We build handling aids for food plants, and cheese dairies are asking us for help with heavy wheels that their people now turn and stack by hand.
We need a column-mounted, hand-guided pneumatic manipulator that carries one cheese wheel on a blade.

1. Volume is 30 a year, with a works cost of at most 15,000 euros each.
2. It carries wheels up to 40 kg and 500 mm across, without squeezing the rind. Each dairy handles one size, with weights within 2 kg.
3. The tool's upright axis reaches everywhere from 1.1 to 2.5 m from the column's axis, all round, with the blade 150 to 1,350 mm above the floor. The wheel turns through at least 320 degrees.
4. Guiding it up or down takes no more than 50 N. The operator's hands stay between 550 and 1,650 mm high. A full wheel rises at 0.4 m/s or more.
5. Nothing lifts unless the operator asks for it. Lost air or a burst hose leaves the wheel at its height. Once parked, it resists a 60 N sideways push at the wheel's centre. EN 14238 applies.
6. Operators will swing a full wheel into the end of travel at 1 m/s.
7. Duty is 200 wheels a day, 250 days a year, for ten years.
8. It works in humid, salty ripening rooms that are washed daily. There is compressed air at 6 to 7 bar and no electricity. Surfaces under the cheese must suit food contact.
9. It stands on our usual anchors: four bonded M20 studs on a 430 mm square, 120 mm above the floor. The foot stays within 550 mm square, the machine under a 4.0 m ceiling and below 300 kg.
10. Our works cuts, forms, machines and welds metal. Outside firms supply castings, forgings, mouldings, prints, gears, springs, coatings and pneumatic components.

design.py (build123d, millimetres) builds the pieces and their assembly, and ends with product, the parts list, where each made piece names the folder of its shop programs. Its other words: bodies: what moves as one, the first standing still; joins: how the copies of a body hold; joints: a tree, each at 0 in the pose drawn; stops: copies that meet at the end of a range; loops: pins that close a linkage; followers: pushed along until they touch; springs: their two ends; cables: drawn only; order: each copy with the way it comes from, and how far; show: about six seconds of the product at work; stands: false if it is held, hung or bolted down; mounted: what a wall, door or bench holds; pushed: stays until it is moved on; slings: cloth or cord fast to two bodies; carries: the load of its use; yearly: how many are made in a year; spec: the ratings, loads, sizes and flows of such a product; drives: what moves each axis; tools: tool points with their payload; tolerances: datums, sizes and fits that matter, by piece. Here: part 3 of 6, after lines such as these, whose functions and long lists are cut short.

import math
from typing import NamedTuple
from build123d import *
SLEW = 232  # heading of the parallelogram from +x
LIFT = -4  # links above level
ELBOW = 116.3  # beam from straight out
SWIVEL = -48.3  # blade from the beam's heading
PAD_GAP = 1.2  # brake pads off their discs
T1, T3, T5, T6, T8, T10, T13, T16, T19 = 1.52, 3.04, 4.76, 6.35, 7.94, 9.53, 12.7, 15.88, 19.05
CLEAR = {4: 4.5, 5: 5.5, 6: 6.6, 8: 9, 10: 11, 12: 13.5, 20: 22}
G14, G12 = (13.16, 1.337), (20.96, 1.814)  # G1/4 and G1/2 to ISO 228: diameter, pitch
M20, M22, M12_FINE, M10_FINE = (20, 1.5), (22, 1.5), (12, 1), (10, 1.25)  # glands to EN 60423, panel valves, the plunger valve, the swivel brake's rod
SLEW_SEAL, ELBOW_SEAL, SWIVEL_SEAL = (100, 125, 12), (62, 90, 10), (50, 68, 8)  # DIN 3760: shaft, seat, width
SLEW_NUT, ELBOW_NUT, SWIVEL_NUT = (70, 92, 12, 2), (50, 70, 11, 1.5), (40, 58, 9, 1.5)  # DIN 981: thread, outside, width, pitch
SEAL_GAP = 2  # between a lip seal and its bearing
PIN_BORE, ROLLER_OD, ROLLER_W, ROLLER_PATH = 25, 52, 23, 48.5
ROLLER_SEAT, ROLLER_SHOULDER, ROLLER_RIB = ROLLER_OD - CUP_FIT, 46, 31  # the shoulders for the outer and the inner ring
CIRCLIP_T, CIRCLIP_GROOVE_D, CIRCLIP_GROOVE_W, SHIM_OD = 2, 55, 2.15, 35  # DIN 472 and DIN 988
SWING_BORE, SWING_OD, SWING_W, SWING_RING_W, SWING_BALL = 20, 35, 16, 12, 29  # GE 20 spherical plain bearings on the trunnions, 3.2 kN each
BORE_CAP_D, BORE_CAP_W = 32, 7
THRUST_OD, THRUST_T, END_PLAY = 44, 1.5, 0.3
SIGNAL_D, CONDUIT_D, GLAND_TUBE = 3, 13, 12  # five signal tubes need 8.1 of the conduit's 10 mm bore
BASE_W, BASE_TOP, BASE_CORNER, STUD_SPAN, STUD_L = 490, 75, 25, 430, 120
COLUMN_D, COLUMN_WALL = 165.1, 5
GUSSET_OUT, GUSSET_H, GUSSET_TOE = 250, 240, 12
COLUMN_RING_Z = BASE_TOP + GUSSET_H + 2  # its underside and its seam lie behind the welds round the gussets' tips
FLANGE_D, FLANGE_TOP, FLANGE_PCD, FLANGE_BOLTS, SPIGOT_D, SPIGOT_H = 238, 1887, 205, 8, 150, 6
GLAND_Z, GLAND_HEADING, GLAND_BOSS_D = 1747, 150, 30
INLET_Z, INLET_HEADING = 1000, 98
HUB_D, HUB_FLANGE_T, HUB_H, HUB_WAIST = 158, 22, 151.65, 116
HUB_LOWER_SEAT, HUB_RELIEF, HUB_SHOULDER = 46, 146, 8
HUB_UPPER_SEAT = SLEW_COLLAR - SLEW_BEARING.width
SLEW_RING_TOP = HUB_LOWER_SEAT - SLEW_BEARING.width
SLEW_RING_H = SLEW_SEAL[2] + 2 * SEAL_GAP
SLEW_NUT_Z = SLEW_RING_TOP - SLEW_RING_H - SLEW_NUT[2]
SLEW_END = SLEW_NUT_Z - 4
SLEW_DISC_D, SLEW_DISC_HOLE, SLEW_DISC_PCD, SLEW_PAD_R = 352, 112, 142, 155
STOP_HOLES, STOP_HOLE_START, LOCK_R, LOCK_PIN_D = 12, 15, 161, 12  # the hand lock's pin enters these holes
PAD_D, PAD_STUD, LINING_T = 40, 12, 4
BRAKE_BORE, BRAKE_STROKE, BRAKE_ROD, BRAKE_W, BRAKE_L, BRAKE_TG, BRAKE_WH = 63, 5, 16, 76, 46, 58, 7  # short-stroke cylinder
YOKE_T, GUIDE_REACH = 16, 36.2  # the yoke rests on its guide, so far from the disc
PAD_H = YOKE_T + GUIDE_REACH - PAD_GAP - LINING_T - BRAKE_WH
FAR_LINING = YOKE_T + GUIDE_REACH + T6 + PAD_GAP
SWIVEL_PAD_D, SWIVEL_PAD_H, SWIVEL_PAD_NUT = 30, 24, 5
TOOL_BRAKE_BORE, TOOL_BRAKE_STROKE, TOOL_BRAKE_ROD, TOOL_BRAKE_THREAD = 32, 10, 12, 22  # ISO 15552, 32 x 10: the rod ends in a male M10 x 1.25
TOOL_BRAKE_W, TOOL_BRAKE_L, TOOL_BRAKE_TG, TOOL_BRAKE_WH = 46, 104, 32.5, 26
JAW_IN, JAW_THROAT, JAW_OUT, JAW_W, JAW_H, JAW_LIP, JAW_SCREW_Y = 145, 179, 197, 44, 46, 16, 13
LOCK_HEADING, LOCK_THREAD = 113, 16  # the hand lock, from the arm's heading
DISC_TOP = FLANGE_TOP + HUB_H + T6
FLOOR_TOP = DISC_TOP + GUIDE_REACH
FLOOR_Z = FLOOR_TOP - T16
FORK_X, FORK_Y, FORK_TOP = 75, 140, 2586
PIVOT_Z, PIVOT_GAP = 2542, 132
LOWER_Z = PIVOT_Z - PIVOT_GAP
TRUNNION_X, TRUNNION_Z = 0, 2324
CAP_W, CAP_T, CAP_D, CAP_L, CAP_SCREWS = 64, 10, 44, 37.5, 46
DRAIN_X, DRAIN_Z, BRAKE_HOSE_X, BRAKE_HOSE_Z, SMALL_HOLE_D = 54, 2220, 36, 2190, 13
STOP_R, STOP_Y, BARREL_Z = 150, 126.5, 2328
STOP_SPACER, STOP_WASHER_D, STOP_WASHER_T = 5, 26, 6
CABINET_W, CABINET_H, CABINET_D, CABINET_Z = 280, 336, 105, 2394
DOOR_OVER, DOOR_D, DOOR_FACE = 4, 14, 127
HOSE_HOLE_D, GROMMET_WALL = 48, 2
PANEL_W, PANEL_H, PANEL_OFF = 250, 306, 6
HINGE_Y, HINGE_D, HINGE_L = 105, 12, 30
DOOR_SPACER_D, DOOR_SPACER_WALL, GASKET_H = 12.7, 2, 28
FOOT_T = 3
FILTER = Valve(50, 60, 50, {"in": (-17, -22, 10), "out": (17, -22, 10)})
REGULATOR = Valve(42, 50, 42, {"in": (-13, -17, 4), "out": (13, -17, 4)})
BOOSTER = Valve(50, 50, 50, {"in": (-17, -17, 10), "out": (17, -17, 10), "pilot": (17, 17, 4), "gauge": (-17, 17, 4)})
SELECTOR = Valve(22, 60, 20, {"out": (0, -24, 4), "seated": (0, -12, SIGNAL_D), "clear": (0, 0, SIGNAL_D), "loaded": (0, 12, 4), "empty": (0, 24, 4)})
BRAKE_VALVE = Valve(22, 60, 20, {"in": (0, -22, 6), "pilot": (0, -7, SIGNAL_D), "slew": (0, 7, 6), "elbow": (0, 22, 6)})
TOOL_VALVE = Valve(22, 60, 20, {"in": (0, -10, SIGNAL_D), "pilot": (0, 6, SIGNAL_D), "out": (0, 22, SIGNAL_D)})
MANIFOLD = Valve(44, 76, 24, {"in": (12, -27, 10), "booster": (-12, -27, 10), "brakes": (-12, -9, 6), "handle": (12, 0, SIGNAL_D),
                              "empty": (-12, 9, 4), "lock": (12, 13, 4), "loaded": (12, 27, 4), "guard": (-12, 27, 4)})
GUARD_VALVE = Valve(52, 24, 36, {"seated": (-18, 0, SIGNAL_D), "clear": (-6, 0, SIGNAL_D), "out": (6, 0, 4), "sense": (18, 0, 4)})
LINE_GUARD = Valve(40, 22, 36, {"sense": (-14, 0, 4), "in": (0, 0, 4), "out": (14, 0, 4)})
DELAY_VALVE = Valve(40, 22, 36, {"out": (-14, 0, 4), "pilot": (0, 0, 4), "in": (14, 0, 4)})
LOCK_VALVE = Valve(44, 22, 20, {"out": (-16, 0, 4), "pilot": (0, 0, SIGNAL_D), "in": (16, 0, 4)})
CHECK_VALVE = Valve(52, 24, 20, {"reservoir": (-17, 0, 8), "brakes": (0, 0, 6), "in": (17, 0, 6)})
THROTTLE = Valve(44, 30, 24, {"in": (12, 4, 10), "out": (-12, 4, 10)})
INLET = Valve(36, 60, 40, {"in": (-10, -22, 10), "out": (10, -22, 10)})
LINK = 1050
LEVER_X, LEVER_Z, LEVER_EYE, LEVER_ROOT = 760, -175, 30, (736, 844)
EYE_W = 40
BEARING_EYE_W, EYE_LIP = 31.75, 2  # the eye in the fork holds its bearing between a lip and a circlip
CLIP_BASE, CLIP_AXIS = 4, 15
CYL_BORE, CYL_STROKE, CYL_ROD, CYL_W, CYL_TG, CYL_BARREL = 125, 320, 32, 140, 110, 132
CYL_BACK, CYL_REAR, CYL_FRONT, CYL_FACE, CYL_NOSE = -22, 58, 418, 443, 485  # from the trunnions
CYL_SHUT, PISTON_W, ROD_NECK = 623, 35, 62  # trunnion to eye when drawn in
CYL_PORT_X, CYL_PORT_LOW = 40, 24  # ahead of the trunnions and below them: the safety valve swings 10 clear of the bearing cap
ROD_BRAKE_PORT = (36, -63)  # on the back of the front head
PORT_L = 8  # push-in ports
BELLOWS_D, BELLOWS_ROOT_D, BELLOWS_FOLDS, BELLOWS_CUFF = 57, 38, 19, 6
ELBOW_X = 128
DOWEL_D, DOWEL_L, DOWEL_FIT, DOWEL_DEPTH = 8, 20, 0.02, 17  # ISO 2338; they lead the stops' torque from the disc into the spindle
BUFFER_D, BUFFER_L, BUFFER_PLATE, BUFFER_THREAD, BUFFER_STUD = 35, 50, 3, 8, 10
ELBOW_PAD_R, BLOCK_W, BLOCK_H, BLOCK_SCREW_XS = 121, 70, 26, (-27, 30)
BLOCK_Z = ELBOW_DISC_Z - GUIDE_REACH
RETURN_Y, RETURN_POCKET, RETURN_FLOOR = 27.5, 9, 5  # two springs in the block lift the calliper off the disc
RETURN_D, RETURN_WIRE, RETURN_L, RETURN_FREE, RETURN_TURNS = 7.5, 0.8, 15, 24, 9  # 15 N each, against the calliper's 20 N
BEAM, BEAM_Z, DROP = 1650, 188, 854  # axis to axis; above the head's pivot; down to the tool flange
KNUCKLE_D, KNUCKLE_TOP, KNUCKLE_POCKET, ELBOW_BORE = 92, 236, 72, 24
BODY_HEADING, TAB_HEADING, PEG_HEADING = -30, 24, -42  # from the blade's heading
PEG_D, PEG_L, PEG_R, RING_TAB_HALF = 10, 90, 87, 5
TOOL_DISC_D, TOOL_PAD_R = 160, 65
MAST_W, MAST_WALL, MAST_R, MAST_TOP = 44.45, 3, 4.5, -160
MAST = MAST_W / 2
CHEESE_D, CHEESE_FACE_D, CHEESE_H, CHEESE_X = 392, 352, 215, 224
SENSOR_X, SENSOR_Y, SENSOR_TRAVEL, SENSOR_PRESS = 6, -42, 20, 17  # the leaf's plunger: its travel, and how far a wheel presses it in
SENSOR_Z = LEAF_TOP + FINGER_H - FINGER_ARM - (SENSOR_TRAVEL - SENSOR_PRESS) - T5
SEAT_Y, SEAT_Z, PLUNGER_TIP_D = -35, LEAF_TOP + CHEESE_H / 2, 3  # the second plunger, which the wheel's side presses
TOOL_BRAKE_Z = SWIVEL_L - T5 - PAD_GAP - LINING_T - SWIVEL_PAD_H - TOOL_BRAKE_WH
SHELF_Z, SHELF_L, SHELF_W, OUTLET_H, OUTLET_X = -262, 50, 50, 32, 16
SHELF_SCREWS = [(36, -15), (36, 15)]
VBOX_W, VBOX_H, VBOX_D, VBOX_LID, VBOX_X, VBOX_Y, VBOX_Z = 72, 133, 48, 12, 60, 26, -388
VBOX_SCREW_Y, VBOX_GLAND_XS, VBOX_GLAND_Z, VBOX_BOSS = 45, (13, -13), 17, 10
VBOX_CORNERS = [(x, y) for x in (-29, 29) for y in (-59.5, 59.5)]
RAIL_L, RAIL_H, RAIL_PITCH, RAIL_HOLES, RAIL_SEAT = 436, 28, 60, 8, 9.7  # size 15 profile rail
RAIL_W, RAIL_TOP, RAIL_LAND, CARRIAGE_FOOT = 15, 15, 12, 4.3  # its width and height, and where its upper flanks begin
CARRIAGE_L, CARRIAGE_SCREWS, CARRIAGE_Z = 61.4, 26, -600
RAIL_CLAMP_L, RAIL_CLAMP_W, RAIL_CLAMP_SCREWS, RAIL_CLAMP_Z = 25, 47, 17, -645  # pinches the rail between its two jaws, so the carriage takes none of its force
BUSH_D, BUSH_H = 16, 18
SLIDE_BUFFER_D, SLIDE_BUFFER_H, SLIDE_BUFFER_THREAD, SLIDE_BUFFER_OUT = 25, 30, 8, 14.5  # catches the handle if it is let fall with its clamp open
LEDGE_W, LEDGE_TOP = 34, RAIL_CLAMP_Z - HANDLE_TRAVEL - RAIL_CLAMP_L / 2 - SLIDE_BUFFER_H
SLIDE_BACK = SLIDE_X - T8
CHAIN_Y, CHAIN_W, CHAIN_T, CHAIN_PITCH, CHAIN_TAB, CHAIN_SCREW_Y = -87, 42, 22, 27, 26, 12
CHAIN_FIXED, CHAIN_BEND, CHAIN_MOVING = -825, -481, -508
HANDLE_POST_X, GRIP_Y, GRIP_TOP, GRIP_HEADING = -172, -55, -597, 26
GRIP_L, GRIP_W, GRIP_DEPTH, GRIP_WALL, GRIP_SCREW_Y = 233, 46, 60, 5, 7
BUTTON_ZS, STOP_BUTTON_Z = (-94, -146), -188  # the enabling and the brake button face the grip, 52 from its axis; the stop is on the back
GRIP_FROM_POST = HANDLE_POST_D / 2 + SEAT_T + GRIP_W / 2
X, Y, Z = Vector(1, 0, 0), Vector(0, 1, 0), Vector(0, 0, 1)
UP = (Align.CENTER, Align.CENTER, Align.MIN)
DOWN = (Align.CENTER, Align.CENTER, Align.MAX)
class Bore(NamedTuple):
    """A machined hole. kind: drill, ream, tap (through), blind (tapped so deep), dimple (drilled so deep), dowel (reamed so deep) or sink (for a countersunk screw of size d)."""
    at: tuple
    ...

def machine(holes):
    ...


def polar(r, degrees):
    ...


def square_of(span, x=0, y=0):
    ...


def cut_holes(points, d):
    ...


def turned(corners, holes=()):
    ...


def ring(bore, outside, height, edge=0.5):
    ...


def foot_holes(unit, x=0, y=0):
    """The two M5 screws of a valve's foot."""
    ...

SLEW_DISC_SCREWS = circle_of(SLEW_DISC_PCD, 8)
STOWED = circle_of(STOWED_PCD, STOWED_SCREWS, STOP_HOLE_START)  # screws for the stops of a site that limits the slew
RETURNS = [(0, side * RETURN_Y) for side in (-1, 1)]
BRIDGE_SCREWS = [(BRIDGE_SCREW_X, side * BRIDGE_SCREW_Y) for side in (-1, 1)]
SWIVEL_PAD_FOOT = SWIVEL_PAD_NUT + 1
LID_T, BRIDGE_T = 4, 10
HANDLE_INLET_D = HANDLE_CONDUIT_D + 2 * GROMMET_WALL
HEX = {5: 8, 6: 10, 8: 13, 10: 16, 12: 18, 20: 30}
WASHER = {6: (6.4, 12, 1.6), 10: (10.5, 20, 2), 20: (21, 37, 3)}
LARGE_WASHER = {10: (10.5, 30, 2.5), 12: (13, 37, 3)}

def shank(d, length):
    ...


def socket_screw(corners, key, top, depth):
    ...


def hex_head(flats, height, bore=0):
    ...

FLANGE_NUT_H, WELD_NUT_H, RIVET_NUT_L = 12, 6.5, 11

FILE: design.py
def make_flange_nut():
    with BuildPart() as nut:
        add(hex_head(HEX[12], FLANGE_NUT_H, 12))
        add(turned([(12, 0), (26, 0), (26, 1.8), (17, 4), (12, 4)]))
    return nut.part


def sleeve(bore, outside, height):
    return turned([corner[:2] for corner in ring(bore, outside, height)])


def make_washer(d):
    return sleeve(*WASHER[d])


def make_large_washer(d):
    return sleeve(*LARGE_WASHER[d])


def make_insert(d, length):
    return turned([(d, -length), (d + 1, -length), (d + 1, 0), (d, 0)])


def dowel(d, length):
    return turned([(0, 0), (d, 0, 0.1 * d), (d, length, 0.1 * d), (0, length)])


def make_stop_peg():
    return dowel(PEG_D, PEG_L)


def make_disc_dowel():
    return dowel(DOWEL_D, DOWEL_L)


def make_buffer_foot():
    return turned([*shank(BUFFER_THREAD, BUFFER_STUD), (BUFFER_D, 0), (BUFFER_D, BUFFER_PLATE), (0, BUFFER_PLATE)])


def buffer_layer(height):
    with BuildPart() as layer:
        Cylinder(BUFFER_D / 2, height, align=UP)
    return layer.part


def make_buffer_body():
    return buffer_layer(BUFFER_L - 2 * BUFFER_PLATE)


def make_buffer_cap():  # spreads the tab's push over the whole body
    return buffer_layer(BUFFER_PLATE)


def make_stop_washer():  # squeezed 1.5 mm, it lets the piston down onto its end cap, which then bears the arm
    return sleeve(11.9, STOP_WASHER_D, STOP_WASHER_T)


def make_return_spring():
    with BuildPart() as spring:
        with BuildLine():
            coil = Helix(RETURN_L / RETURN_TURNS, RETURN_L, (RETURN_D - RETURN_WIRE) / 2)
        with BuildSketch(Plane(coil @ 0, z_dir=coil % 0)):
            Circle(RETURN_WIRE / 2)
        sweep(path=coil, is_frenet=True)
        Box(2 * RETURN_D, 2 * RETURN_D, RETURN_L, align=UP, mode=Mode.INTERSECT)  # ground ends
    return spring.part


def make_rod_nut():
    return hex_head(17, SWIVEL_PAD_NUT, M10_FINE[0])


def make_thrust_washer():
    return sleeve(PIN_BORE + 0.3, THRUST_OD, THRUST_T)


def make_shim_ring():  # bears on the inner ring alone
    return sleeve(PIN_BORE + 0.1, SHIM_OD, THRUST_T)


def make_stop_bush():
    return sleeve(6.2, BUSH_D, BUSH_H)


SLIDE_BUFFER_HOLES = [Bore((0, 0, 0), Z, 6, SLIDE_BUFFER_THREAD)]


def make_slide_buffer():
    return turned([(0, 0), (SLIDE_BUFFER_D, 0), (SLIDE_BUFFER_D, SLIDE_BUFFER_H), (0, SLIDE_BUFFER_H)], SLIDE_BUFFER_HOLES)


def make_rod_end_spacer():
    return sleeve(12.5, 24, STOP_SPACER)


def make_panel_spacer():
    return sleeve(8.4, 16, PANEL_OFF)


# ================================================================ bearings and seals
def taper_cup(b):
    slope = math.tan(math.radians(b.angle))
    return turned([(2 * (0.04 - b.apex * slope), 0), (b.od, 0, 1.2), (b.od, b.cup), (2 * (0.04 + (b.cup - b.apex) * slope), b.cup)])


def taper_cone(b):
    half = math.radians(b.angle - b.lean)
    slope, long = math.tan(math.radians(b.lean) - half), 0.68 * b.cone
    low, high = b.width - 0.87 * b.cone, b.width - 0.19 * b.cone
    small, large = (2 * ((z - b.apex) * slope + 0.05) for z in (low, high))
    with BuildPart() as cone:
        add(turned([(b.bore, b.width - b.cone), (small + 0.24 * b.roller, b.width - b.cone), (small + 0.24 * b.roller, low), (small, low), (large, high),
                    (large + 0.7 * b.roller, high), (large + 0.7 * b.roller, b.width), (b.bore, b.width, 1.2)]))
        with Locations(*[Rot(0, 0, 360 * k / b.count) * Pos(0, 0, b.apex) * Rot(0, b.lean, 0) * Pos(0, 0, b.reach) for k in range(b.count)]):
            Cone((b.reach - long / 2) * math.tan(half), (b.reach + long / 2) * math.tan(half), long)
    return cone.part


def lip_seal(shaft, seat, width):
    return turned([(shaft + 3, 0), (seat, 0), (seat, width, 0.5), (seat - 4, width), (seat - 4, 2), (shaft + 6, 2), (shaft + 6, 0.8 * width), (shaft + 2, 0.8 * width), (shaft, 0.6 * width), (shaft + 3, 0.3 * width)])


def locknut(thread, outside, width, pitch):
    with BuildPart() as nut:
        add(turned([(thread, 0), (outside, 0, 1), (outside, width, 2.5), (thread, width)]))
        with PolarLocations(outside / 2, 4):
            Box(6, 7, 2 * width, mode=Mode.SUBTRACT)
    return nut.part


def spherical_ring(outside, width, sphere):
    with BuildPart() as race:
        add(turned([(0, -width / 2), (outside, -width / 2, 0.6), (outside, width / 2, 0.6), (0, width / 2)]))
        Sphere(sphere / 2 + 0.03, mode=Mode.SUBTRACT)
    return race.part


def make_pivot_outer_ring():
    with BuildPart() as race:
        add(spherical_ring(ROLLER_OD, ROLLER_W, ROLLER_PATH))
        for end in (Location(), Rot(180, 0, 0)):
            add(end * Pos(0, 0, ROLLER_W / 2 - 2) * sleeve(ROLLER_RIB + 0.1, ROLLER_PATH, 1.2))  # the seals
    return race.part


def make_pivot_inner_ring():
    with BuildPart() as race:
        Sphere(ROLLER_PATH / 2)
        Box(ROLLER_OD, ROLLER_OD, ROLLER_W - 6, mode=Mode.INTERSECT)
        Cylinder(ROLLER_RIB / 2, ROLLER_W)
        Cylinder(PIN_BORE / 2, ROLLER_W, mode=Mode.SUBTRACT)
    return race.part


def make_trunnion_ring():
    return spherical_ring(SWING_OD, SWING_RING_W, SWING_BALL)


def make_trunnion_ball():
    with BuildPart() as ball:
        Sphere(SWING_BALL / 2)
        Box(SWING_OD, SWING_OD, SWING_W, mode=Mode.INTERSECT)
        Cylinder(SWING_BORE / 2, SWING_W, mode=Mode.SUBTRACT)
    return ball.part


def make_circlip():
    with BuildPart() as clip:
        with BuildSketch():
            Circle(CIRCLIP_GROOVE_D / 2)
            with Locations((1, 0)):
                Circle(CIRCLIP_GROOVE_D / 2 - 3.7, mode=Mode.SUBTRACT)
            lugs = [polar(ROLLER_OD / 2 - 3, side * 20) for side in (-1, 1)]
            with Locations(*lugs):
                Circle(3.3)
            cut_holes(lugs, 2.5)
            Rectangle(ROLLER_OD, 11, align=(Align.MIN, Align.CENTER), mode=Mode.SUBTRACT)
        extrude(amount=CIRCLIP_T)
    return clip.part


def make_bore_cap():
    return turned([(BORE_CAP_D - 4, -BORE_CAP_W), (BORE_CAP_D, -BORE_CAP_W, 0.6), (BORE_CAP_D, 0), (0, 0), (0, -2), (BORE_CAP_D - 4, -2)])


ROD_END_D = 12  # bore in the ball (H7)
ROD_END_TH = 12  # thread
ROD_END_B = 16  # ball width
ROD_END_C = 12  # eye width
ROD_END_HEAD = 30  # eye diameter
ROD_END_BALL = 22.23  # ball diameter
ROD_END_H = 50  # ball's centre to the end of the shank
ROD_END_TL = 22  # thread length
ROD_END_NECK = 17.5  # shank diameter
ROD_END_AF = 19  # hexagon across flats
ROD_END_HEX = 6.5  # hexagon length


def make_rod_end():
    with BuildPart() as body:
        with Locations(Location((0, 0, 0), (90, 0, 0))):
            Cylinder(ROD_END_HEAD / 2, ROD_END_C)
        fillet(body.edges().filter_by(GeomType.CIRCLE), ROD_END_C * 0.15)
        with Locations((0, 0, -ROD_END_H)):
            Cylinder(ROD_END_NECK / 2, ROD_END_H - ROD_END_BALL / 4 - ROD_END_HEAD / 4, align=(Align.CENTER, Align.CENTER, Align.MIN))
        with BuildSketch(Plane.XY.offset(-ROD_END_H)):
            RegularPolygon(ROD_END_AF / 2, 6, major_radius=False)
        extrude(amount=ROD_END_HEX)
        with Locations((0, 0, -ROD_END_H)):
            Cylinder(ROD_END_TH / 2, ROD_END_TL, align=(Align.CENTER, Align.CENTER, Align.MIN), mode=Mode.SUBTRACT)  # tapped
        with Locations(Location((0, ROD_END_C / 2, 0), (90, 0, 0)), Location((0, -ROD_END_C / 2, 0), (90, 0, 0))):
            Cylinder(ROD_END_BALL * 0.35 + ROD_END_HEAD * 0.15, ROD_END_C * 0.1, mode=Mode.SUBTRACT)  # the race lies a little below the eye's faces
        Sphere(ROD_END_BALL / 2 + 0.03, mode=Mode.SUBTRACT)
    return body.part


def make_rod_end_ball():
    with BuildPart() as ball:
        Sphere(ROD_END_BALL / 2)
        Box(ROD_END_BALL, ROD_END_B, ROD_END_BALL, mode=Mode.INTERSECT)
        with Locations(Location((0, 0, 0), (90, 0, 0))):
            Cylinder(ROD_END_D / 2, ROD_END_B, mode=Mode.SUBTRACT)
    return ball.part


def rail_section(play):
    w, n, h = RAIL_W / 2 + play, RAIL_W / 2 - 2 + play, RAIL_TOP
    half = [(w, -play), (w, 0.45 * h), (n, 0.58 * h), (n, 0.68 * h), (w, RAIL_LAND), (w, h + play)]
    with BuildSketch(Plane.YZ) as profile:
        Polygon(*half, *[(-y, z) for y, z in half[::-1]], align=None)
    return profile.sketch


def make_slide_rail():
    with BuildPart() as rail:
        extrude(rail_section(0), RAIL_L / 2, both=True)
        with Locations((0, 0, RAIL_TOP)):
            with GridLocations(RAIL_PITCH, 1, RAIL_HOLES, 1):
                CounterBoreHole(2.25, 3.75, RAIL_TOP - RAIL_SEAT)
    return rail.part


def make_slide_carriage():
    with BuildPart() as carriage:
        with Locations((0, 0, CARRIAGE_FOOT)):
            Box(39.4, 34, RAIL_H - CARRIAGE_FOOT, align=UP)
            Box(CARRIAGE_L, 33, RAIL_H - 5.5, align=UP)
        extrude(rail_section(0.1), CARRIAGE_L, both=True, mode=Mode.SUBTRACT)
        machine([Bore((x, y, RAIL_H), -Z, 4, 5) for x, y in square_of(CARRIAGE_SCREWS)])
    return carriage.part


KNOB_THREAD, KNOB_STUD = 6, 22
RAIL_CLAMP_HOLES = [Bore((x, y, RAIL_H), -Z, 4, 5) for x, y in square_of(RAIL_CLAMP_SCREWS)] + [Bore((0, RAIL_CLAMP_W / 2, RAIL_LAND), -Y, KNOB_THREAD, (RAIL_CLAMP_W - RAIL_W) / 2)]


def make_rail_clamp():
    with BuildPart() as clamp:
        with Locations((0, 0, CARRIAGE_FOOT)):
            Box(RAIL_CLAMP_L, RAIL_CLAMP_W, RAIL_H - CARRIAGE_FOOT, align=UP)
            Box(RAIL_CLAMP_L, RAIL_W + 2, RAIL_TOP + 0.5 - CARRIAGE_FOOT, align=UP, mode=Mode.SUBTRACT)
        with Locations((0, -RAIL_W / 2, RAIL_LAND)):
            Box(12, 2, RAIL_TOP - RAIL_LAND, align=(Align.CENTER, Align.MAX, Align.MIN))
        machine(RAIL_CLAMP_HOLES)
    return clamp.part


# ================================================================ air cylinders
def swung(x, z, degrees):
    """A point of the upper link, in the fork's coordinates."""
    return Vector(x, 0, z).rotate(Axis.Y, -degrees) + Vector(0, 0, PIVOT_Z)


def cylinder_line(degrees):
    return swung(LEVER_X, LEVER_Z, degrees) - Vector(TRUNNION_X, 0, TRUNNION_Z)


def stop_line(degrees):
    return Vector(STOP_R, 0, BARREL_Z) - swung(STOP_R, 0, degrees)


CYL_L = cylinder_line(LIFT).length
PISTON_HOME = CYL_REAR - 5
TRUNNION_SHOULDER = FORK_Y - CAP_L - 0.3
TIE_ROD_IN = 20
CYL_PORT = Bore((CYL_PORT_LOW, -CYL_W / 2, CYL_PORT_X), Y, G12[0], 16, pitch=G12[1])


def make_lift_cylinder():  # the rod brake fills its front head and nose
    with BuildPart() as body:
        for start, end in ((CYL_BACK, CYL_REAR), (CYL_FRONT, CYL_FACE)):
            with BuildSketch(Plane.XY.offset(start)):
                RectangleRounded(CYL_W, CYL_W, 16)
            extrude(amount=end - start)
        add(turned([(0, CYL_REAR), (CYL_BARREL, CYL_REAR), (CYL_BARREL, CYL_FRONT + 1), (118, CYL_FRONT + 1), (118, CYL_FACE), (72, CYL_FACE + 26), (64, CYL_FACE + 26), (64, CYL_NOSE, 2), (0, CYL_NOSE)]))
        with Locations(Plane.XZ):
            Cylinder(18, 2 * (TRUNNION_SHOULDER - 3))
            Cylinder(12, 2 * TRUNNION_SHOULDER)
            Cylinder(SWING_BORE / 2 - 0.01, 2 * (TRUNNION_SHOULDER + SWING_W + 3))
        with Locations((0, 0, PISTON_HOME)):
            Cylinder(CYL_BORE / 2, CYL_STROKE + PISTON_W, align=UP, mode=Mode.SUBTRACT)
            Cylinder(CYL_ROD / 2 + 0.05, CYL_NOSE, align=UP, mode=Mode.SUBTRACT)
        machine([Bore((x, y, CYL_FACE), -Z, 10, CYL_FACE - CYL_REAR + TIE_ROD_IN) for x, y in square_of(CYL_TG)])
        machine([CYL_PORT, Bore(CYL_PORT.at, Y, 12, 46), Bore((CYL_PORT_LOW, -30, CYL_PORT_X), Z, 12, 20)])  # the working port
        with Locations((*ROD_BRAKE_PORT, CYL_FRONT)):
            Cylinder(4.5, PORT_L, align=DOWN)
            Cylinder(2.1, PORT_L, align=DOWN, mode=Mode.SUBTRACT)
        machine([Bore((45, 0, CYL_FRONT), Z, 6, 15), Bore((CYL_W / 2, 0, CYL_FRONT + 13), -X, 6, 26)])  # the rod side breathes freely
    return body.part


def make_tie_rod():
    with BuildPart() as rod:
        add(hex_head(16, 9))
        Cylinder(5, CYL_FACE - CYL_REAR + TIE_ROD_IN, align=DOWN)
        Cylinder(5, 13, align=UP)
    return rod.part


def make_lift_piston():
    back = PISTON_HOME - CYL_SHUT
    with BuildPart() as rod:
        add(turned([(0, back), (CYL_BORE - 0.1, back, 1), (CYL_BORE - 0.1, back + 8), (CYL_BORE - 3, back + 8), (CYL_BORE - 3, back + PISTON_W - 8), (CYL_BORE - 0.1, back + PISTON_W - 8),
                    (CYL_BORE - 0.1, back + PISTON_W, 1), (CYL_ROD, back + PISTON_W), (CYL_ROD, -ROD_NECK), (52, -ROD_NECK), (52, 12 - ROD_NECK, 2), (38, 12 - ROD_NECK), (38, -16), (0, -16)]))
        with Locations(Plane.XZ):
            Cylinder(26, EYE_W)
            Cylinder(PIN_BORE / 2 + 0.02, EYE_W, mode=Mode.SUBTRACT)
    return rod.part


BELLOWS_L = CYL_L - ROD_NECK - CYL_NOSE


def make_rod_bellows():
    rod, top = CYL_ROD + 0.2, BELLOWS_L - BELLOWS_CUFF
    folds = [((BELLOWS_ROOT_D, BELLOWS_D)[k % 2], BELLOWS_CUFF + (top - BELLOWS_CUFF) * k / (2 * BELLOWS_FOLDS)) for k in range(2 * BELLOWS_FOLDS + 1)]
    return turned([(rod, 0), (folds[0][0], 0), *folds, (folds[0][0], BELLOWS_L), (rod, BELLOWS_L), (rod, top), *[(d - 3, z) for d, z in folds[::-1]], (rod, BELLOWS_CUFF)])


def small_cylinder(width, length, span, bore, rod, cap, collar, hole, hole_depth, tube):
    """A tie-rod cylinder with its front face on z = 0 and its ports toward +x."""
    with BuildPart() as body:
        for top in (0, cap - length):
            with BuildSketch(Plane.XY.offset(top)):
                RectangleRounded(width, width, 4)
            extrude(amount=-cap)
        Cylinder(bore / 2 + 2, length, align=DOWN)
        with GridLocations(span, span, 2, 2):
            Cylinder(hole / 2 + 1.2, length, align=DOWN)
        if collar:
            Cylinder(15, collar, align=UP)
        with Locations((0, 0, -cap)):
            Cylinder(bore / 2, length - 2 * cap, align=DOWN, mode=Mode.SUBTRACT)
            Cylinder(rod / 2 + 0.05, cap + collar, align=UP, mode=Mode.SUBTRACT)
        machine([Bore((x, y, 0), -Z, hole, hole_depth) for x, y in square_of(span)])
        for z in (-cap / 2, cap / 2 - length):
            with Locations(Plane((width / 2, 0, z), z_dir=X)):
                Cylinder(5.5, 12, align=UP)
                Cylinder(tube / 2 + 0.1, 12, align=UP, mode=Mode.SUBTRACT)
    return body.part


def small_piston(length, bore, rod, cap, stroke, reach, rod_end):
    back, front = cap - length, -cap - stroke
    return turned([(0, back), (bore - 0.1, back), (bore - 0.1, front), (rod, front), (rod, reach), *rod_end])


BRAKE_CAP, TOOL_BRAKE_CAP = 12, 27
BRAKE_ROD_THREAD, TOOL_ROD_END = PAD_STUD + 3, TOOL_BRAKE_WH + TOOL_BRAKE_THREAD


def make_brake_cylinder():
    return small_cylinder(BRAKE_W, BRAKE_L, BRAKE_TG, BRAKE_BORE, BRAKE_ROD, BRAKE_CAP, 0, CLEAR[6], BRAKE_L, 6)


def make_brake_piston():
    floor = BRAKE_WH - BRAKE_ROD_THREAD
    return small_piston(BRAKE_L, BRAKE_BORE, BRAKE_ROD, BRAKE_CAP, BRAKE_STROKE, BRAKE_WH, [(10, BRAKE_WH), (10, floor), (0, floor)])


def make_swivel_brake_cylinder():
    return small_cylinder(TOOL_BRAKE_W, TOOL_BRAKE_L, TOOL_BRAKE_TG, TOOL_BRAKE_BORE, TOOL_BRAKE_ROD, TOOL_BRAKE_CAP, 18, 6, 16, SIGNAL_D)


def make_swivel_brake_piston():
    stud = [(M10_FINE[0], TOOL_BRAKE_WH), (M10_FINE[0], TOOL_ROD_END, 0.8), (0, TOOL_ROD_END)]
    return small_piston(TOOL_BRAKE_L, TOOL_BRAKE_BORE, TOOL_BRAKE_ROD, TOOL_BRAKE_CAP, TOOL_BRAKE_STROKE, TOOL_BRAKE_WH, stud)


# ================================================================ valves and fittings
def valve(unit, knob=0, bowl=0, gauge=0):
    w, h, d, ports = unit
    with BuildPart() as body:
        with BuildSketch():
            RectangleRounded(w, h, 3)
        extrude(amount=d)
        with BuildSketch():
            with Locations((0, foot_holes(unit)[0][1])):
                RectangleRounded(w + 28, 16, 3)
            cut_holes(foot_holes(unit), CLEAR[5])
        extrude(amount=FOOT_T)
        if knob:
            add(Plane((0, h / 2, d / 2), z_dir=Y) * turned([(0, 0), (0.8 * w, 0), (0.55 * w, 0.4 * knob), (0.7 * w, 0.4 * knob), (0.7 * w, knob, 2), (0, knob)]))
        if bowl:
            add(Plane((0, -h / 2, d / 2), z_dir=-Y) * turned([(0, 0), (0.8 * w, 0), (0.8 * w, bowl - 8, 8), (10, bowl - 8), (10, bowl), (0, bowl)]))
        if gauge:
            add(Pos(0, 8, d) * turned([(0, 0), (10, 0), (10, 4), (gauge, 4), (gauge, 12, 1), (gauge - 4, 12), (gauge - 4, 11), (0, 11)]))
        for x, y, tube in ports.values():
            with Locations((x, y, d)):
                Cylinder(tube / 2 + 2.5, PORT_L, align=UP)
                Cylinder(tube / 2 + 0.1, PORT_L, align=UP, mode=Mode.SUBTRACT)
    return body.part


FILTER_BOWL = 44


def make_filter_regulator():
    return valve(FILTER, knob=40, bowl=FILTER_BOWL, gauge=28)


def make_balance_regulator():
    return valve(REGULATOR, knob=40, gauge=26)


def make_volume_booster():
    return valve(BOOSTER, bowl=34)


def make_load_selector():
    return valve(SELECTOR)


def make_brake_valve():
    return valve(BRAKE_VALVE)


def make_tool_valve():
    return valve(TOOL_VALVE)


def make_manifold():
    return valve(MANIFOLD)


def make_line_guard():
    return valve(LINE_GUARD)


def make_delay_valve():
    return valve(DELAY_VALVE)


def make_lock_valve():
    return valve(LOCK_VALVE)


def make_guard_valve():
    return valve(GUARD_VALVE)


def make_check_valve():
    return valve(CHECK_VALVE)


def make_flow_regulator():
    return valve(THROTTLE)


def make_inlet_valve():
    return valve(INLET, knob=26)


FITTING_IN, FITTING_OUT, ELBOW_RISE, ELBOW_REACH = 9, 24, 24, 26


def fitting(thread, flats, tube, length=FITTING_OUT, stud=FITTING_IN):
    with BuildPart() as body:
        add(hex_head(flats, 7))
        add(turned([(0, -stud), (thread, -stud, 0.6), (thread, 1), (tube + 6, 1), (tube + 6, length - 3), (tube + 3, length - 3), (tube + 3, length), (0, length)]))
        Cylinder(tube / 2 + 0.1, 2 * length, mode=Mode.SUBTRACT)
    return body.part


def elbow_fitting(thread, flats, tube):
    with BuildPart() as body:
        add(hex_head(flats, 8))
        add(turned([(0, -FITTING_IN), (thread, -FITTING_IN, 0.6), (thread, 1), (tube + 8, 1), (tube + 8, ELBOW_RISE + tube / 2 + 4, 2), (0, ELBOW_RISE + tube / 2 + 4)]))
        with Locations(Plane((0, 0, ELBOW_RISE), z_dir=X)):
            Cylinder(tube / 2 + 3, ELBOW_REACH, align=UP)
            Cylinder(tube / 2 + 0.1, ELBOW_REACH, align=UP, mode=Mode.SUBTRACT)
        machine([Bore((0, 0, -FITTING_IN), Z, tube - 1, FITTING_IN + ELBOW_RISE + 2)])
    return body.part


def make_large_elbow():
    return elbow_fitting(G12[0], 24, 10)


SAFETY_PILOT_Z, SAFETY_PILOT_L, SAFETY_TURN, BLEED_Z = 41, 21, 30, 20  # its tubes leave down and back; its bleed screw points along the barrel, out of the fork

def make_safety_valve():  # screwed straight into the cylinder, so that no hose lies between them
    low, top = ELBOW_RISE + 9, SAFETY_PILOT_Z + 7
    with BuildPart() as body:
        add(make_large_elbow())
        add(turned([(0, low), (28, low, 1), (28, top, 1), (0, top)]))  # pilot piston
        with Locations(Plane((0, 0, SAFETY_PILOT_Z), z_dir=X)):
            Cylinder(4.5, SAFETY_PILOT_L, align=UP)
        machine([Bore((SAFETY_PILOT_L, 0, SAFETY_PILOT_Z), -X, 4.2, PORT_L)])
        bleed = socket_screw([(0, 6), (10, 6), (10, 16), (6, 16), (6, 19), (12, 19, 0.5), (12, 27, 0.5), (0, 27)], 4, 27, 4)
        add(Plane((0, 0, BLEED_Z), z_dir=polar(1, 90 + SAFETY_TURN)) * bleed)
    return body.part


def make_drain_cock():
    with BuildPart() as body:
        add(hex_head(17, 7))
        add(turned([(0, -FITTING_IN), (G14[0], -FITTING_IN, 0.6), (G14[0], 1), (10, 1), (10, 11), (16, 11, 0.5), (16, 17, 0.5), (6, 17), (6, 22), (0, 22)]))
    return body.part


def make_hose_cock():
    with BuildPart() as body:
        add(turned([(5.2, 0), (10, 0), (10, 8), (14, 8), (14, 24), (7, 24), (7, 32), (0, 32), (0, PORT_L), (5.2, PORT_L)]))
        with Locations((10, 0, 16)):
            Box(10, 4, 14)  # its lever
    return body.part


def make_small_elbow():
    return elbow_fitting(G14[0], 17, 6)


def make_straight_fitting():
    return fitting(G14[0], 19, 8)


ROTARY_L = 55


def make_rotary_union():
    return fitting(G12[0], 27, 10, ROTARY_L)


def make_hose_gland():
    return fitting(M20[0], 24, CONDUIT_D)


LONG_GLAND_IN = 15


def make_long_gland():  # its thread lines the hole in the column
    return fitting(M20[0], 24, GLAND_TUBE, stud=LONG_GLAND_IN)


def grommet(hole, length):
    bore = hole - 2 * GROMMET_WALL
    return turned([(bore, -length, 0.8), (hole + 0.4, -length, 0.8), (hole + 0.4, 0), (hole + 4, 0), (hole + 4, 1.5, 0.5), (bore, 1.5, 0.8)])


def make_large_grommet():
    return grommet(HOSE_HOLE_D, 20)


def make_handle_grommet():
    return grommet(HANDLE_INLET_D, 10)


def make_small_grommet():
    return grommet(SMALL_HOLE_D, 7)


BUTTON_THREAD, BUTTON_NUT_H, BUTTON_BLOCK, BUTTON_PORT_X, BUTTON_PORT_L = 11, 8, (30, 28, 24), 7, 6
STOP_STEM, STOP_HEAD_Z = 24, 17


def signal_ports(places):
    with Locations(*places):
        Cylinder(SIGNAL_D / 2 + 2, BUTTON_PORT_L, align=UP)
        Cylinder(SIGNAL_D / 2 + 0.1, BUTTON_PORT_L, align=UP, mode=Mode.SUBTRACT)


def make_button_nut():  # stands flush with the button, and guards it
    return turned(ring(M22[0], 28, BUTTON_NUT_H))


def button_valve(stem, tip, port, along):
    """It goes through its panel from behind; z = 0 is the face that bears on the panel."""
    with BuildPart() as body:
        Box(*BUTTON_BLOCK, align=DOWN)
        add(turned([(0, 0), (M22[0], 0), (M22[0], BUTTON_THREAD), (stem, BUTTON_THREAD), (stem, tip, 0.5), (0, tip)]))
        signal_ports([Plane((side * BUTTON_PORT_X, *port), z_dir=along) for side in (-1, 1)])
    return body.part


def make_latching_valve():
    return button_valve(18, LID_T + BUTTON_NUT_H, (0, -BUTTON_BLOCK[2]), -Z)


def make_enabling_valve():
    return button_valve(18, LID_T + BUTTON_NUT_H, (0, -BUTTON_BLOCK[2]), -Z)


def make_stop_valve():
    return button_valve(8, STOP_STEM, (BUTTON_BLOCK[1] / 2, -BUTTON_BLOCK[2] / 2), Y)


def make_stop_head():
    return turned([(8, STOP_HEAD_Z), (16, STOP_HEAD_Z), (30, STOP_HEAD_Z + 5), (30, STOP_STEM + 5, 3), (0, STOP_STEM + 5), (0, STOP_STEM), (8, STOP_STEM)])


SENSOR_L, SENSOR_D, SENSOR_PORT_ZS, PLUNGER_D, PLUNGER_IN = 38, 15, (-31, -21), 7, 12


def make_plunger_valve():  # screwed in up to its hexagon; its ports swivel
    with BuildPart() as body:
        add(Pos(0, 0, -6) * hex_head(17, 6))
        add(turned([(0, -SENSOR_L), (SENSOR_D, -SENSOR_L, 0.5), (SENSOR_D, -1), (M12_FINE[0], -1), (M12_FINE[0], T5), (0, T5)]))
        signal_ports([Plane((1 - SENSOR_D / 2, 0, z), z_dir=-X) for z in SENSOR_PORT_ZS])
        machine([Bore((0, 0, T5), -Z, PLUNGER_D + 0.1, PLUNGER_IN + SENSOR_TRAVEL)])
    return body.part


def make_plunger_pin():
    return turned([(0, T5 - PLUNGER_IN), (PLUNGER_D, T5 - PLUNGER_IN), (PLUNGER_D, T5 + SENSOR_TRAVEL, (PLUNGER_D - PLUNGER_TIP_D) / 2), (0, T5 + SENSOR_TRAVEL)])


def make_conduit_clip():
    with BuildPart() as clip:
        Box(24, 22, CLIP_AXIS + 10, align=UP)
        chamfer(clip.edges().group_by(Axis.Z)[-1].filter_by(Axis.X), 3)
        with Locations(Plane.YZ * Pos(0, CLIP_AXIS)):
            Cylinder(CONDUIT_D / 2 + 0.3, 24, mode=Mode.SUBTRACT)
        with Locations((0, 0, CLIP_AXIS + 10)):
            CounterBoreHole(CLEAR[5] / 2, 5.2, CLIP_AXIS + 10 - CLIP_BASE)
    return clip.part


SPOUT_AT, SPOUT_WAY, SPOUT_L = Vector(OUTLET_X, -19, 23), Vector(0, -1, -1).normalized(), 38


def make_conduit_outlet():
    with BuildPart() as outlet:
        with BuildSketch():
            RectangleRounded(SHELF_L - 6, SHELF_W - 6, 4, align=(Align.MIN, Align.CENTER))
            cut_holes(SHELF_SCREWS, CLEAR[5])
        extrude(amount=OUTLET_H)
        with Locations(Plane(SPOUT_AT, z_dir=SPOUT_WAY)):
            Cylinder(11, SPOUT_L, align=UP)
        with Locations((0, 0, 4)):  # the chamber in which the tubes turn
            Box(OUTLET_X + 13, SHELF_W - 12, OUTLET_H - 4, align=(Align.MIN, Align.CENTER, Align.MIN), mode=Mode.SUBTRACT)
        machine([Bore(SPOUT_AT - 6 * SPOUT_WAY, SPOUT_WAY, 19.5, SPOUT_L + 6)])
    return outlet.part


VBOX_FOOT = foot_holes(TOOL_VALVE, 0, 8)


def make_valve_box():
    with BuildPart() as box:
        with BuildSketch():
            RectangleRounded(VBOX_W, VBOX_H, 6)
        extrude(amount=VBOX_D)
        with BuildSketch(Plane.XY.offset(3)):
            RectangleRounded(VBOX_W - 6, VBOX_H - 6, 3)
            cut_holes(VBOX_CORNERS, 12)
        extrude(amount=VBOX_D, mode=Mode.SUBTRACT)
        with Locations(*VBOX_FOOT, (0, -VBOX_SCREW_Y), (0, VBOX_SCREW_Y)):
            Cylinder(6, VBOX_BOSS, align=UP)
        machine(VBOX_HOLES)
    return box.part


VBOX_HOLES = (
    [Bore((x, y, VBOX_D), -Z, 4, 12) for x, y in VBOX_CORNERS] + [Bore((x, y, VBOX_BOSS), -Z, 5, 8) for x, y in VBOX_FOOT] + [Bore((0, y, 0), Z, 4, 8.5) for y in (-VBOX_SCREW_Y, VBOX_SCREW_Y)]
    + [Bore((x, -VBOX_H / 2, VBOX_GLAND_Z), Y, M20[0], 3, pitch=M20[1]) for x in VBOX_GLAND_XS])


def make_valve_box_lid():
    with BuildPart() as lid:
        with BuildSketch():
            RectangleRounded(VBOX_W, VBOX_H, 6)
        extrude(amount=VBOX_LID)
        fillet(lid.edges().group_by(Axis.Z)[-1], 3)
        with BuildSketch():
            RectangleRounded(VBOX_W - 6, VBOX_H - 6, 3)
            cut_holes(VBOX_CORNERS, 12)
        extrude(amount=VBOX_LID - 3, mode=Mode.SUBTRACT)
        with Locations(*[(x, y, VBOX_LID) for x, y in VBOX_CORNERS]):
            CounterBoreHole(CLEAR[4] / 2, 3.9, 5)
    return lid.part


CHAIN_R = (MAST - SLIDE_BACK + CHAIN_T) / 2
CHAIN_X = MAST - CHAIN_R


def chain_band(outer, inner, width):
    with BuildPart() as band:
        with BuildSketch(Plane.XZ):
            with Locations((CHAIN_X, CHAIN_BEND)):
                Circle(outer)
                Circle(inner, mode=Mode.SUBTRACT)
                Rectangle(2 * outer, outer, align=(Align.CENTER, Align.MAX), mode=Mode.SUBTRACT)
                for side, end in ((1, CHAIN_FIXED), (-1, CHAIN_MOVING)):
                    with Locations((side * (outer + inner) / 2, 0)):
                        Rectangle(outer - inner, CHAIN_BEND - end, align=(Align.CENTER, Align.MAX))
        extrude(amount=width / 2, both=True)
    return band.part


def make_cable_chain():
    inner = CHAIN_R - CHAIN_T
    links = [Pos(CHAIN_X, 0, CHAIN_BEND + 10 - k * CHAIN_PITCH) for k in range(1, round((CHAIN_BEND - CHAIN_FIXED) / CHAIN_PITCH))]
    links += [Pos(CHAIN_X, 0, CHAIN_BEND) * Rot(0, -angle, 0) for angle in range(15, 180, 37)]
    with BuildPart() as chain:
        add(chain_band(CHAIN_R, inner, CHAIN_W))
        add(chain_band(CHAIN_R - 3, inner + 3, CHAIN_W - 8), mode=Mode.SUBTRACT)
        with Locations(*[link * Pos(CHAIN_R - CHAIN_T / 2, 0, 0) for link in links]):
            Box(CHAIN_T + 4, CHAIN_W - 10, 13, mode=Mode.SUBTRACT)  # windows between the cross bars
            with Locations(Plane.XZ.offset(CHAIN_W / 2), Plane.XZ.offset(-CHAIN_W / 2)):
                Cylinder(4, 2, mode=Mode.SUBTRACT)  # hinge pins
        for x, end in ((MAST, CHAIN_FIXED), (SLIDE_BACK, CHAIN_MOVING)):
            with BuildSketch(Plane.YZ.offset(x)):
                with Locations((0, end - CHAIN_TAB / 2)):
                    Rectangle(CHAIN_W, CHAIN_TAB)
                    cut_holes([(-CHAIN_SCREW_Y, 0), (CHAIN_SCREW_Y, 0)], CLEAR[5])
            extrude(amount=-3)
    return chain.part


# ================================================================ knobs, hinges and the load
LOCK_TIP, LOCK_TRAVEL, LOCK_PIN_L = DISC_TOP - T6 - PAD_GAP, PAD_GAP + T6, 8
LOCK_STUD = LOCK_TIP - FLOOR_Z + JAW_H + LOCK_TRAVEL


def make_lock_handle():  # screwed up against its jaw, its pin stands in a hole of the disc
    return turned([(0, 0), (LOCK_PIN_D, 0, 1.5), (LOCK_PIN_D, LOCK_PIN_L), (LOCK_THREAD, LOCK_PIN_L, 1), (LOCK_THREAD, LOCK_STUD), (21, LOCK_STUD, 0.5),
                   (22, LOCK_STUD + 78), (15, LOCK_STUD + 86), (0, LOCK_STUD + 86)])


def make_clamp_knob():
    with BuildPart() as knob:
        add(turned([(0, 0), (KNOB_THREAD, 0, 0.5), (KNOB_THREAD, KNOB_STUD), (12, KNOB_STUD), (14, KNOB_STUD + 10), (32, KNOB_STUD + 12), (32, KNOB_STUD + 21, 2), (0, KNOB_STUD + 21)]))
        with Locations((0, 0, KNOB_STUD)):
            with PolarLocations(18.5, 6):
                Cylinder(5.5, 30, align=UP, mode=Mode.SUBTRACT)
    return knob.part


DOOR_SCREW_L = 35


def make_door_screw():
    return turned([*shank(5, DOOR_SCREW_L), (14, 0), (14, 4), (24, 4, 0.5), (24, 10, 1), (0, 10)])


HINGE_OFF = DOOR_OVER + HINGE_D / 2 + 1


def hinge_half(reach, pin):
    """A barrel along z with a tab that is welded to the sheet."""
    with BuildPart() as half:
        Cylinder(HINGE_D / 2, HINGE_L, align=DOWN if pin else UP)
        with Locations((0, (5 if pin else -5), 0)):
            Box(reach, 6, HINGE_L, align=(Align.MAX, Align.CENTER, Align.MAX if pin else Align.MIN))
        Cylinder(3 if pin else 3.05, 15 if pin else 16, align=UP, mode=Mode.ADD if pin else Mode.SUBTRACT)
    return half.part


def make_hinge_pin_half():
    return hinge_half(HINGE_OFF, True)


def make_hinge_socket_half():
    return hinge_half(HINGE_OFF - DOOR_OVER, False)


def make_door_gasket():
    with BuildPart() as gasket:
        with BuildSketch():
            RectangleRounded(CABINET_W + 1, CABINET_H + 1, 3)
            Rectangle(CABINET_W - 14, CABINET_H - 14, mode=Mode.SUBTRACT)
        extrude(amount=-GASKET_H)  # its free height: the cabinet's rim sinks into it
    return gasket.part


def make_spindle_plug():
    return turned([(KNUCKLE_POCKET - 5, -14), (KNUCKLE_POCKET + 0.6, -14, 1), (KNUCKLE_POCKET + 0.6, 0), (KNUCKLE_POCKET + 6, 0), (KNUCKLE_POCKET + 6, 3, 1), (0, 3), (0, 0), (KNUCKLE_POCKET - 5, 0)])


def make_cheese_wheel():
    with BuildPart() as wheel:
        with BuildSketch(Plane.XZ) as half:
            with BuildLine():
                rind = ThreePointArc((CHEESE_FACE_D / 2, 0), (CHEESE_D / 2, CHEESE_H / 2), (CHEESE_FACE_D / 2, CHEESE_H))
                Polyline(rind @ 1, (0, CHEESE_H), (0, 0), rind @ 0)
            make_face()
            fillet(half.vertices().group_by(Axis.X)[-1], 12)
        revolve(axis=Axis.Z)
    return wheel.part


# ================================================================ where the links stand
def spot(at, z_dir=Z, x_dir=None):
    return Location(Plane(at, x_dir=x_dir, z_dir=z_dir))


def upright(y, x=0, z=0):
    """For a flat piece that stands along the arm, from y toward the far side."""
    return spot((x, y, z), -Y, X)


def outward(side, y, x=0, z=0):
    return spot((x, side * y, z), side * Y, -side * X)


def inward(side, y, x=0, z=0):
    return spot((x, side * y, z), -side * Y, side * X)


def at_points(frame, points, z=0, flip=False):
    return [frame * Pos(x, y, z) * Rot(180 * flip, 0, 0) for x, y in points]


def point(frame, *at):
    return (frame * Pos(*at)).position


def way(frame, direction):
    return point(frame, *direction) - frame.position


SIDES, FLIP = (1, -1), Rot(180, 0, 0)
WORLD = Location()
HUB = Pos(0, 0, FLANGE_TOP)
FORK = Rot(0, 0, SLEW)
UPPER = FORK * Pos(0, 0, PIVOT_Z) * Rot(0, -LIFT, 0)
LOWER = FORK * Pos(0, 0, LOWER_Z) * Rot(0, -LIFT, 0)
CYLINDER = FORK * spot((TRUNNION_X, 0, TRUNNION_Z), cylinder_line(LIFT), cylinder_line(LIFT).cross(-Y))
STOP = FORK * spot(swung(STOP_R, 0, LIFT) + STOP_Y * Y, Y, stop_line(LIFT))
BARREL = STOP * Pos(stop_line(LIFT).length, 0, 0)
CABINET = FORK * spot((-FORK_X - T3, 0, CABINET_Z), -X, -Y)
PANEL = CABINET * Pos(0, 0, T1 + PANEL_OFF + T6)
HEAD = FORK * Pos(swung(LINK, 0, LIFT))
SPINDLE = HEAD * Pos(ELBOW_X, 0, 0) * Rot(0, 0, ELBOW)
ARM = SPINDLE * Pos(0, 0, BEAM_Z)
TOOL = ARM * Pos(BEAM, 0, -DROP) * Rot(0, 0, SWIVEL)
SWIVEL_BODY_AT = TOOL * Rot(0, 0, BODY_HEADING)
VBOX = TOOL * spot((VBOX_X, VBOX_Y, VBOX_Z), Y, -X)
POST_AT = TOOL * Pos(HANDLE_POST_X, GRIP_Y, 0) * Rot(0, 0, GRIP_HEADING)
GRIP = POST_AT * Pos(GRIP_FROM_POST, -GRIP_SCREW_Y, GRIP_TOP)
LID = GRIP * upright(-GRIP_DEPTH / 2)
STOP_BUTTON = GRIP * outward(1, GRIP_DEPTH / 2 - GRIP_WALL, 0, STOP_BUTTON_Z)
INLET_AT = Rot(0, 0, INLET_HEADING) * spot((COLUMN_D / 2 + T6, 0, INLET_Z), X, Y)
SLEW_BRAKE = FORK * spot((-SLEW_PAD_R, 0, FLOOR_TOP + YOKE_T), -Z, -X)
ELBOW_BRAKE = HEAD * spot((ELBOW_X, -ELBOW_PAD_R, BLOCK_Z - YOKE_T), Z, -Y)
PORTS_ASIDE = Rot(0, 0, -90)
SWIVEL_BRAKE = TOOL * Pos(0, -TOOL_PAD_R, TOOL_BRAKE_Z)
LOCK = FORK * Rot(0, 0, LOCK_HEADING) * spot((LOCK_R, 0, LOCK_TIP), -Z)
CYLINDER_ELBOW = CYLINDER * spot(CYL_PORT.at, -Y, X) * Rot(0, 0, -SAFETY_TURN)
FLOOR_ELBOW = FORK * Pos(0, 0, FLOOR_TOP) * Rot(0, 0, -50)
DRAIN_ELBOW = FORK * spot((DRAIN_X, -FORK_Y, DRAIN_Z), -Y, X - Z)
GLAND = Rot(0, 0, GLAND_HEADING) * spot((COLUMN_D / 2 + T10, 0, GLAND_Z), X)
SENSOR = TOOL * Pos(SENSOR_X, SENSOR_Y, SENSOR_Z)
SEAT_SENSOR = TOOL * spot((MAST, SEAT_Y, SEAT_Z), X, -Z)
HOSE_COCK = FORK * spot((14, -142, 1793), (-56, 28, -32))
RAIL_CLAMP = TOOL * spot((-MAST, MAST_W, RAIL_CLAMP_Z), -X, Z)
KNOB = RAIL_CLAMP * spot((0, RAIL_W / 2, RAIL_LAND), Y)
LEDGE = TOOL * spot((-MAST, MAST_W, LEDGE_TOP - T10), Z, -X)

# ================================================================ the order of assembly, with each copy's place and body
STANDARDS = {
    "Cap screw": "ISO4762", "Hex bolt": "ISO4017", "Button screw": "ISO7380", "Countersunk screw": "ISO10642", "Set screw": "ISO4026",
    "Threaded rod": "ROD", "Nut": "ISO4032", "Thin nut": "ISO4035", "Washer": "ISO7089", "Insert": "INSERT"}
PIVOT_BEARING, TRUNNION_BEARING = ("Pivot outer ring", "Pivot inner ring"), ("Trunnion ring", "Trunnion ball")
PLACES, BODIES, JOINS = {}, {}, []  # screws and nuts are set with food-grade threadlocker, bearings with food-grade grease


class Steps(list):
    """Steps of assembly. A copy comes in from its own +z, unless 'by' gives another way in its own coordinates."""

    def __init__(self, body):
        self.body = body

    def copy(self, piece, place, body=None):
        PLACES.setdefault(piece, []).append(place)
        name = f"{piece}-{len(PLACES[piece])}"
        BODIES.setdefault(body or self.body, []).append(name)
        return name

    def step(self, names, direction, travel):
        heading = [round(v, 5) for v in direction.normalized()]
        if self and names[0][0] != "@" and self[-1].get("from") == heading and self[-1]["put"][0].rpartition("-")[0] == names[0].rpartition("-")[0] and len(names) == 1:
            self[-1]["put"] += names
        else:
            self.append({"put": names, "from": heading, "travel": travel})

    def put(self, piece, places, travel=30, by=Z, body=None, **joins):
        names = []
        for place in places if isinstance(places, list) else [places]:
            names.append(self.copy(piece, place, body))
            self.step(names[-1:], way(place, by), travel)
            JOINS.extend([names[-1], other, kind] for kind, others in joins.items() for other in ([others] if isinstance(others, str) else others))
        return names if isinstance(places, list) else names[0]

    def round_the_rim(self, piece, frame, pcd, count, lift, out):
        """Bolts or nuts on a circle with something over them: each comes in from the side, then along its axis."""
        for k in range(count):
            place = frame * Rot(0, 0, 360 * k / count) * Pos(pcd / 2, 0, 0)
            self.append({"put": [self.copy(piece, place)], "path": [list(way(place, Z * lift)), list(way(place, X * out))]})

    def screw(self, piece, places, body=None):
        return self.put(piece, places, int(piece.rpartition("x")[2]) + 2, body=body)

    def unit(self, parts, direction, travel):
        """The parts of one bought unit: (piece, place, body) each."""
        names = [self.copy(*part) for part in parts]
        self.step(names, direction, travel)
        return names

    def group(self, name, steps, first, then):
        """A group built aside. It leaves its place along 'first', by 'then' millimetres, or by the two moves."""
        self.append({"group": name, "steps": list(steps)})
        if isinstance(then, Vector):
            self.append({"put": ["@" + name], "path": [list(first), list(then)]})
        else:
            self.step(["@" + name], first, then)

    def spherical_bearing(self, parts, place, seat, pin_body):
        """Pressed in by its outer ring, down to a shoulder; place is its middle."""
        outer, _ = self.unit([(parts[0], place), (parts[1], place, pin_body)], way(place, Z), BEARING_EYE_W)
        JOINS.append([outer, seat, "press"])

    def taper_bearing(self, joint, place, housing, bodies, travel, tight_on=None):
        """The cone at the spindle's collar is pressed on; the one at the locknut slides."""
        cup, cone = self.unit([(f"{joint} bearing cup", place, bodies[0]), (f"{joint} bearing cone", place, bodies[1])], way(place, Z), travel)
        JOINS.extend([[cup, housing, "press"]] + ([[cone, tight_on, "press"]] if tight_on else []))

    def clips(self, places, tube):
        self.put("Rivet nut", places, 15, crimp=tube)
        self.put("Conduit clip", places)
        self.put("Button screw M5x12", [place * Pos(0, 0, CLIP_BASE) for place in places], 35)

    def pin_ends(self, centre, half):
        ends = [centre * outward(side, half) for side in SIDES]
        self.put("Large washer M10", ends, 10)
        self.screw("Cap screw M10x20", [end * Pos(0, 0, LARGE_WASHER[10][2]) for end in ends])


def brake_head(joint, frame):
    steps, pad = Steps(f"{joint} calliper"), f"{joint} pad"
    steps.unit([("Brake cylinder", frame * PORTS_ASIDE), ("Brake piston", frame * PORTS_ASIDE, pad)], Z, 30)
    holder = steps.put("Pad holder", frame * Pos(0, 0, BRAKE_WH), 15, body=pad)
    steps.put("Brake lining", frame * Pos(0, 0, BRAKE_WH + PAD_H), 10, body=pad, glue=holder)
    steps.put("Calliper yoke", frame, 60)
    steps.screw("Cap screw M6x60", at_points(frame, square_of(BRAKE_TG), -BRAKE_L, True))
    return steps


def close_calliper(steps, joint, frame):
    jaw = Steps(f"{joint} calliper")
    back = jaw.put("Calliper jaw", frame)
    jaw.put("Brake lining", frame * Pos(0, 0, FAR_LINING), 10, -Z, glue=back)
    steps.group(f"{joint} jaw", jaw, way(frame, X), 100)
    steps.screw("Cap screw M8x35", at_points(frame, BRIDGE_SCREWS, 0, True), jaw.body)


def elbow_calliper():
    steps = brake_head("elbow", ELBOW_BRAKE)
    steps.put("Brake block", ELBOW_BRAKE * Pos(0, 0, YOKE_T), 45, body="head")
    steps.put("Return spring", at_points(ELBOW_BRAKE, RETURNS, YOKE_T + RETURN_FLOOR), body="head")
    steps.put("Shoulder screw", at_points(ELBOW_BRAKE, RETURNS, YOKE_T), 40)
    close_calliper(steps, "elbow", ELBOW_BRAKE)
    return steps


def swivel_brake():
    steps, foot = Steps("swivel pad"), SWIVEL_BRAKE * Pos(0, 0, TOOL_BRAKE_WH)
    steps.unit([("Swivel brake cylinder", SWIVEL_BRAKE, "tool"), ("Swivel brake piston", SWIVEL_BRAKE)], Z, 30)
    steps.put("Rod nut", foot * Pos(0, 0, SWIVEL_PAD_FOOT - SWIVEL_PAD_NUT))
    holder = steps.put("Swivel pad holder", foot)
    steps.put("Swivel lining", foot * Pos(0, 0, SWIVEL_PAD_H), 10, glue=holder)
    return steps


def column_weldment():
    steps, ringed, turns = Steps("column"), Steps("column"), [Rot(0, 0, 360 * k / FLANGE_BOLTS) for k in range(FLANGE_BOLTS)]
    base = steps.put("Base plate", Pos(0, 0, BASE_TOP - T16))
    pipe = ringed.put("Column", Pos(0, 0, BASE_TOP) * Rot(0, 0, GLAND_HEADING), weld=base)
    ringed.put("Column ring", Pos(0, 0, COLUMN_RING_Z), GUSSET_H + 30, -Z, weld=pipe)
    steps.group("column pipe", ringed, Z, 30)
    steps.put("Base gusset", [turn * upright(T8 / 2, 0, BASE_TOP) for turn in turns[1::2]], by=X + Y, weld=[base, pipe])
    flange = steps.put("Column flange", HUB * Pos(0, 0, -T19), weld=pipe)
    steps.put("Flange rib", [turn * Rot(0, 0, 180 / FLANGE_BOLTS) * upright(T6 / 2, 0, FLANGE_TOP - T19) for turn in turns], by=X - Y, weld=[flange, pipe])
    steps.put("Gland boss", GLAND * Pos(0, 0, -T10), weld=pipe)
    steps.put("Inlet plate", INLET_AT * Pos(0, 0, -T6), weld=pipe)
    return steps


def slew_joint():
    steps, disc, spindle, bodies = Steps("column"), Steps("column"), "Slew spindle-1", ("column", "fork")
    hub = steps.put("Slew hub", HUB)
    steps.taper_bearing("Slew", HUB * Pos(0, 0, HUB_UPPER_SEAT), hub, bodies, 50, spindle)
    steps.put("Slew seal", HUB * Pos(0, 0, HUB_H) * FLIP, 20, -Z, press=hub)
    disc.put("Slew disc", HUB * Pos(0, 0, HUB_H))
    disc.screw("Cap screw M8x12", at_points(HUB, STOWED, HUB_H, True))
    steps.group("slew disc", disc, Z, 30)
    steps.screw("Countersunk screw M6x16", at_points(HUB, SLEW_DISC_SCREWS, HUB_H + T6))
    steps.put("Slew spindle", HUB * FORK, 200, body="fork")
    steps.taper_bearing("Slew", HUB * Pos(0, 0, HUB_LOWER_SEAT) * FLIP, hub, bodies, 70)
    steps.put("Slew seal ring", HUB * Pos(0, 0, SLEW_RING_TOP - SLEW_RING_H), 40, -Z, "fork")
    steps.put("Slew seal", HUB * Pos(0, 0, SLEW_RING_TOP - SEAL_GAP - SLEW_SEAL[2]), 40, -Z, press=hub)
    steps.put("Slew locknut", HUB * Pos(0, 0, SLEW_NUT_Z + SLEW_NUT[2]) * FLIP, 25, body="fork")
    steps.put("Rotary union", HUB * Pos(0, 0, SLEW_END) * FLIP, 15, body="fork")
    return steps
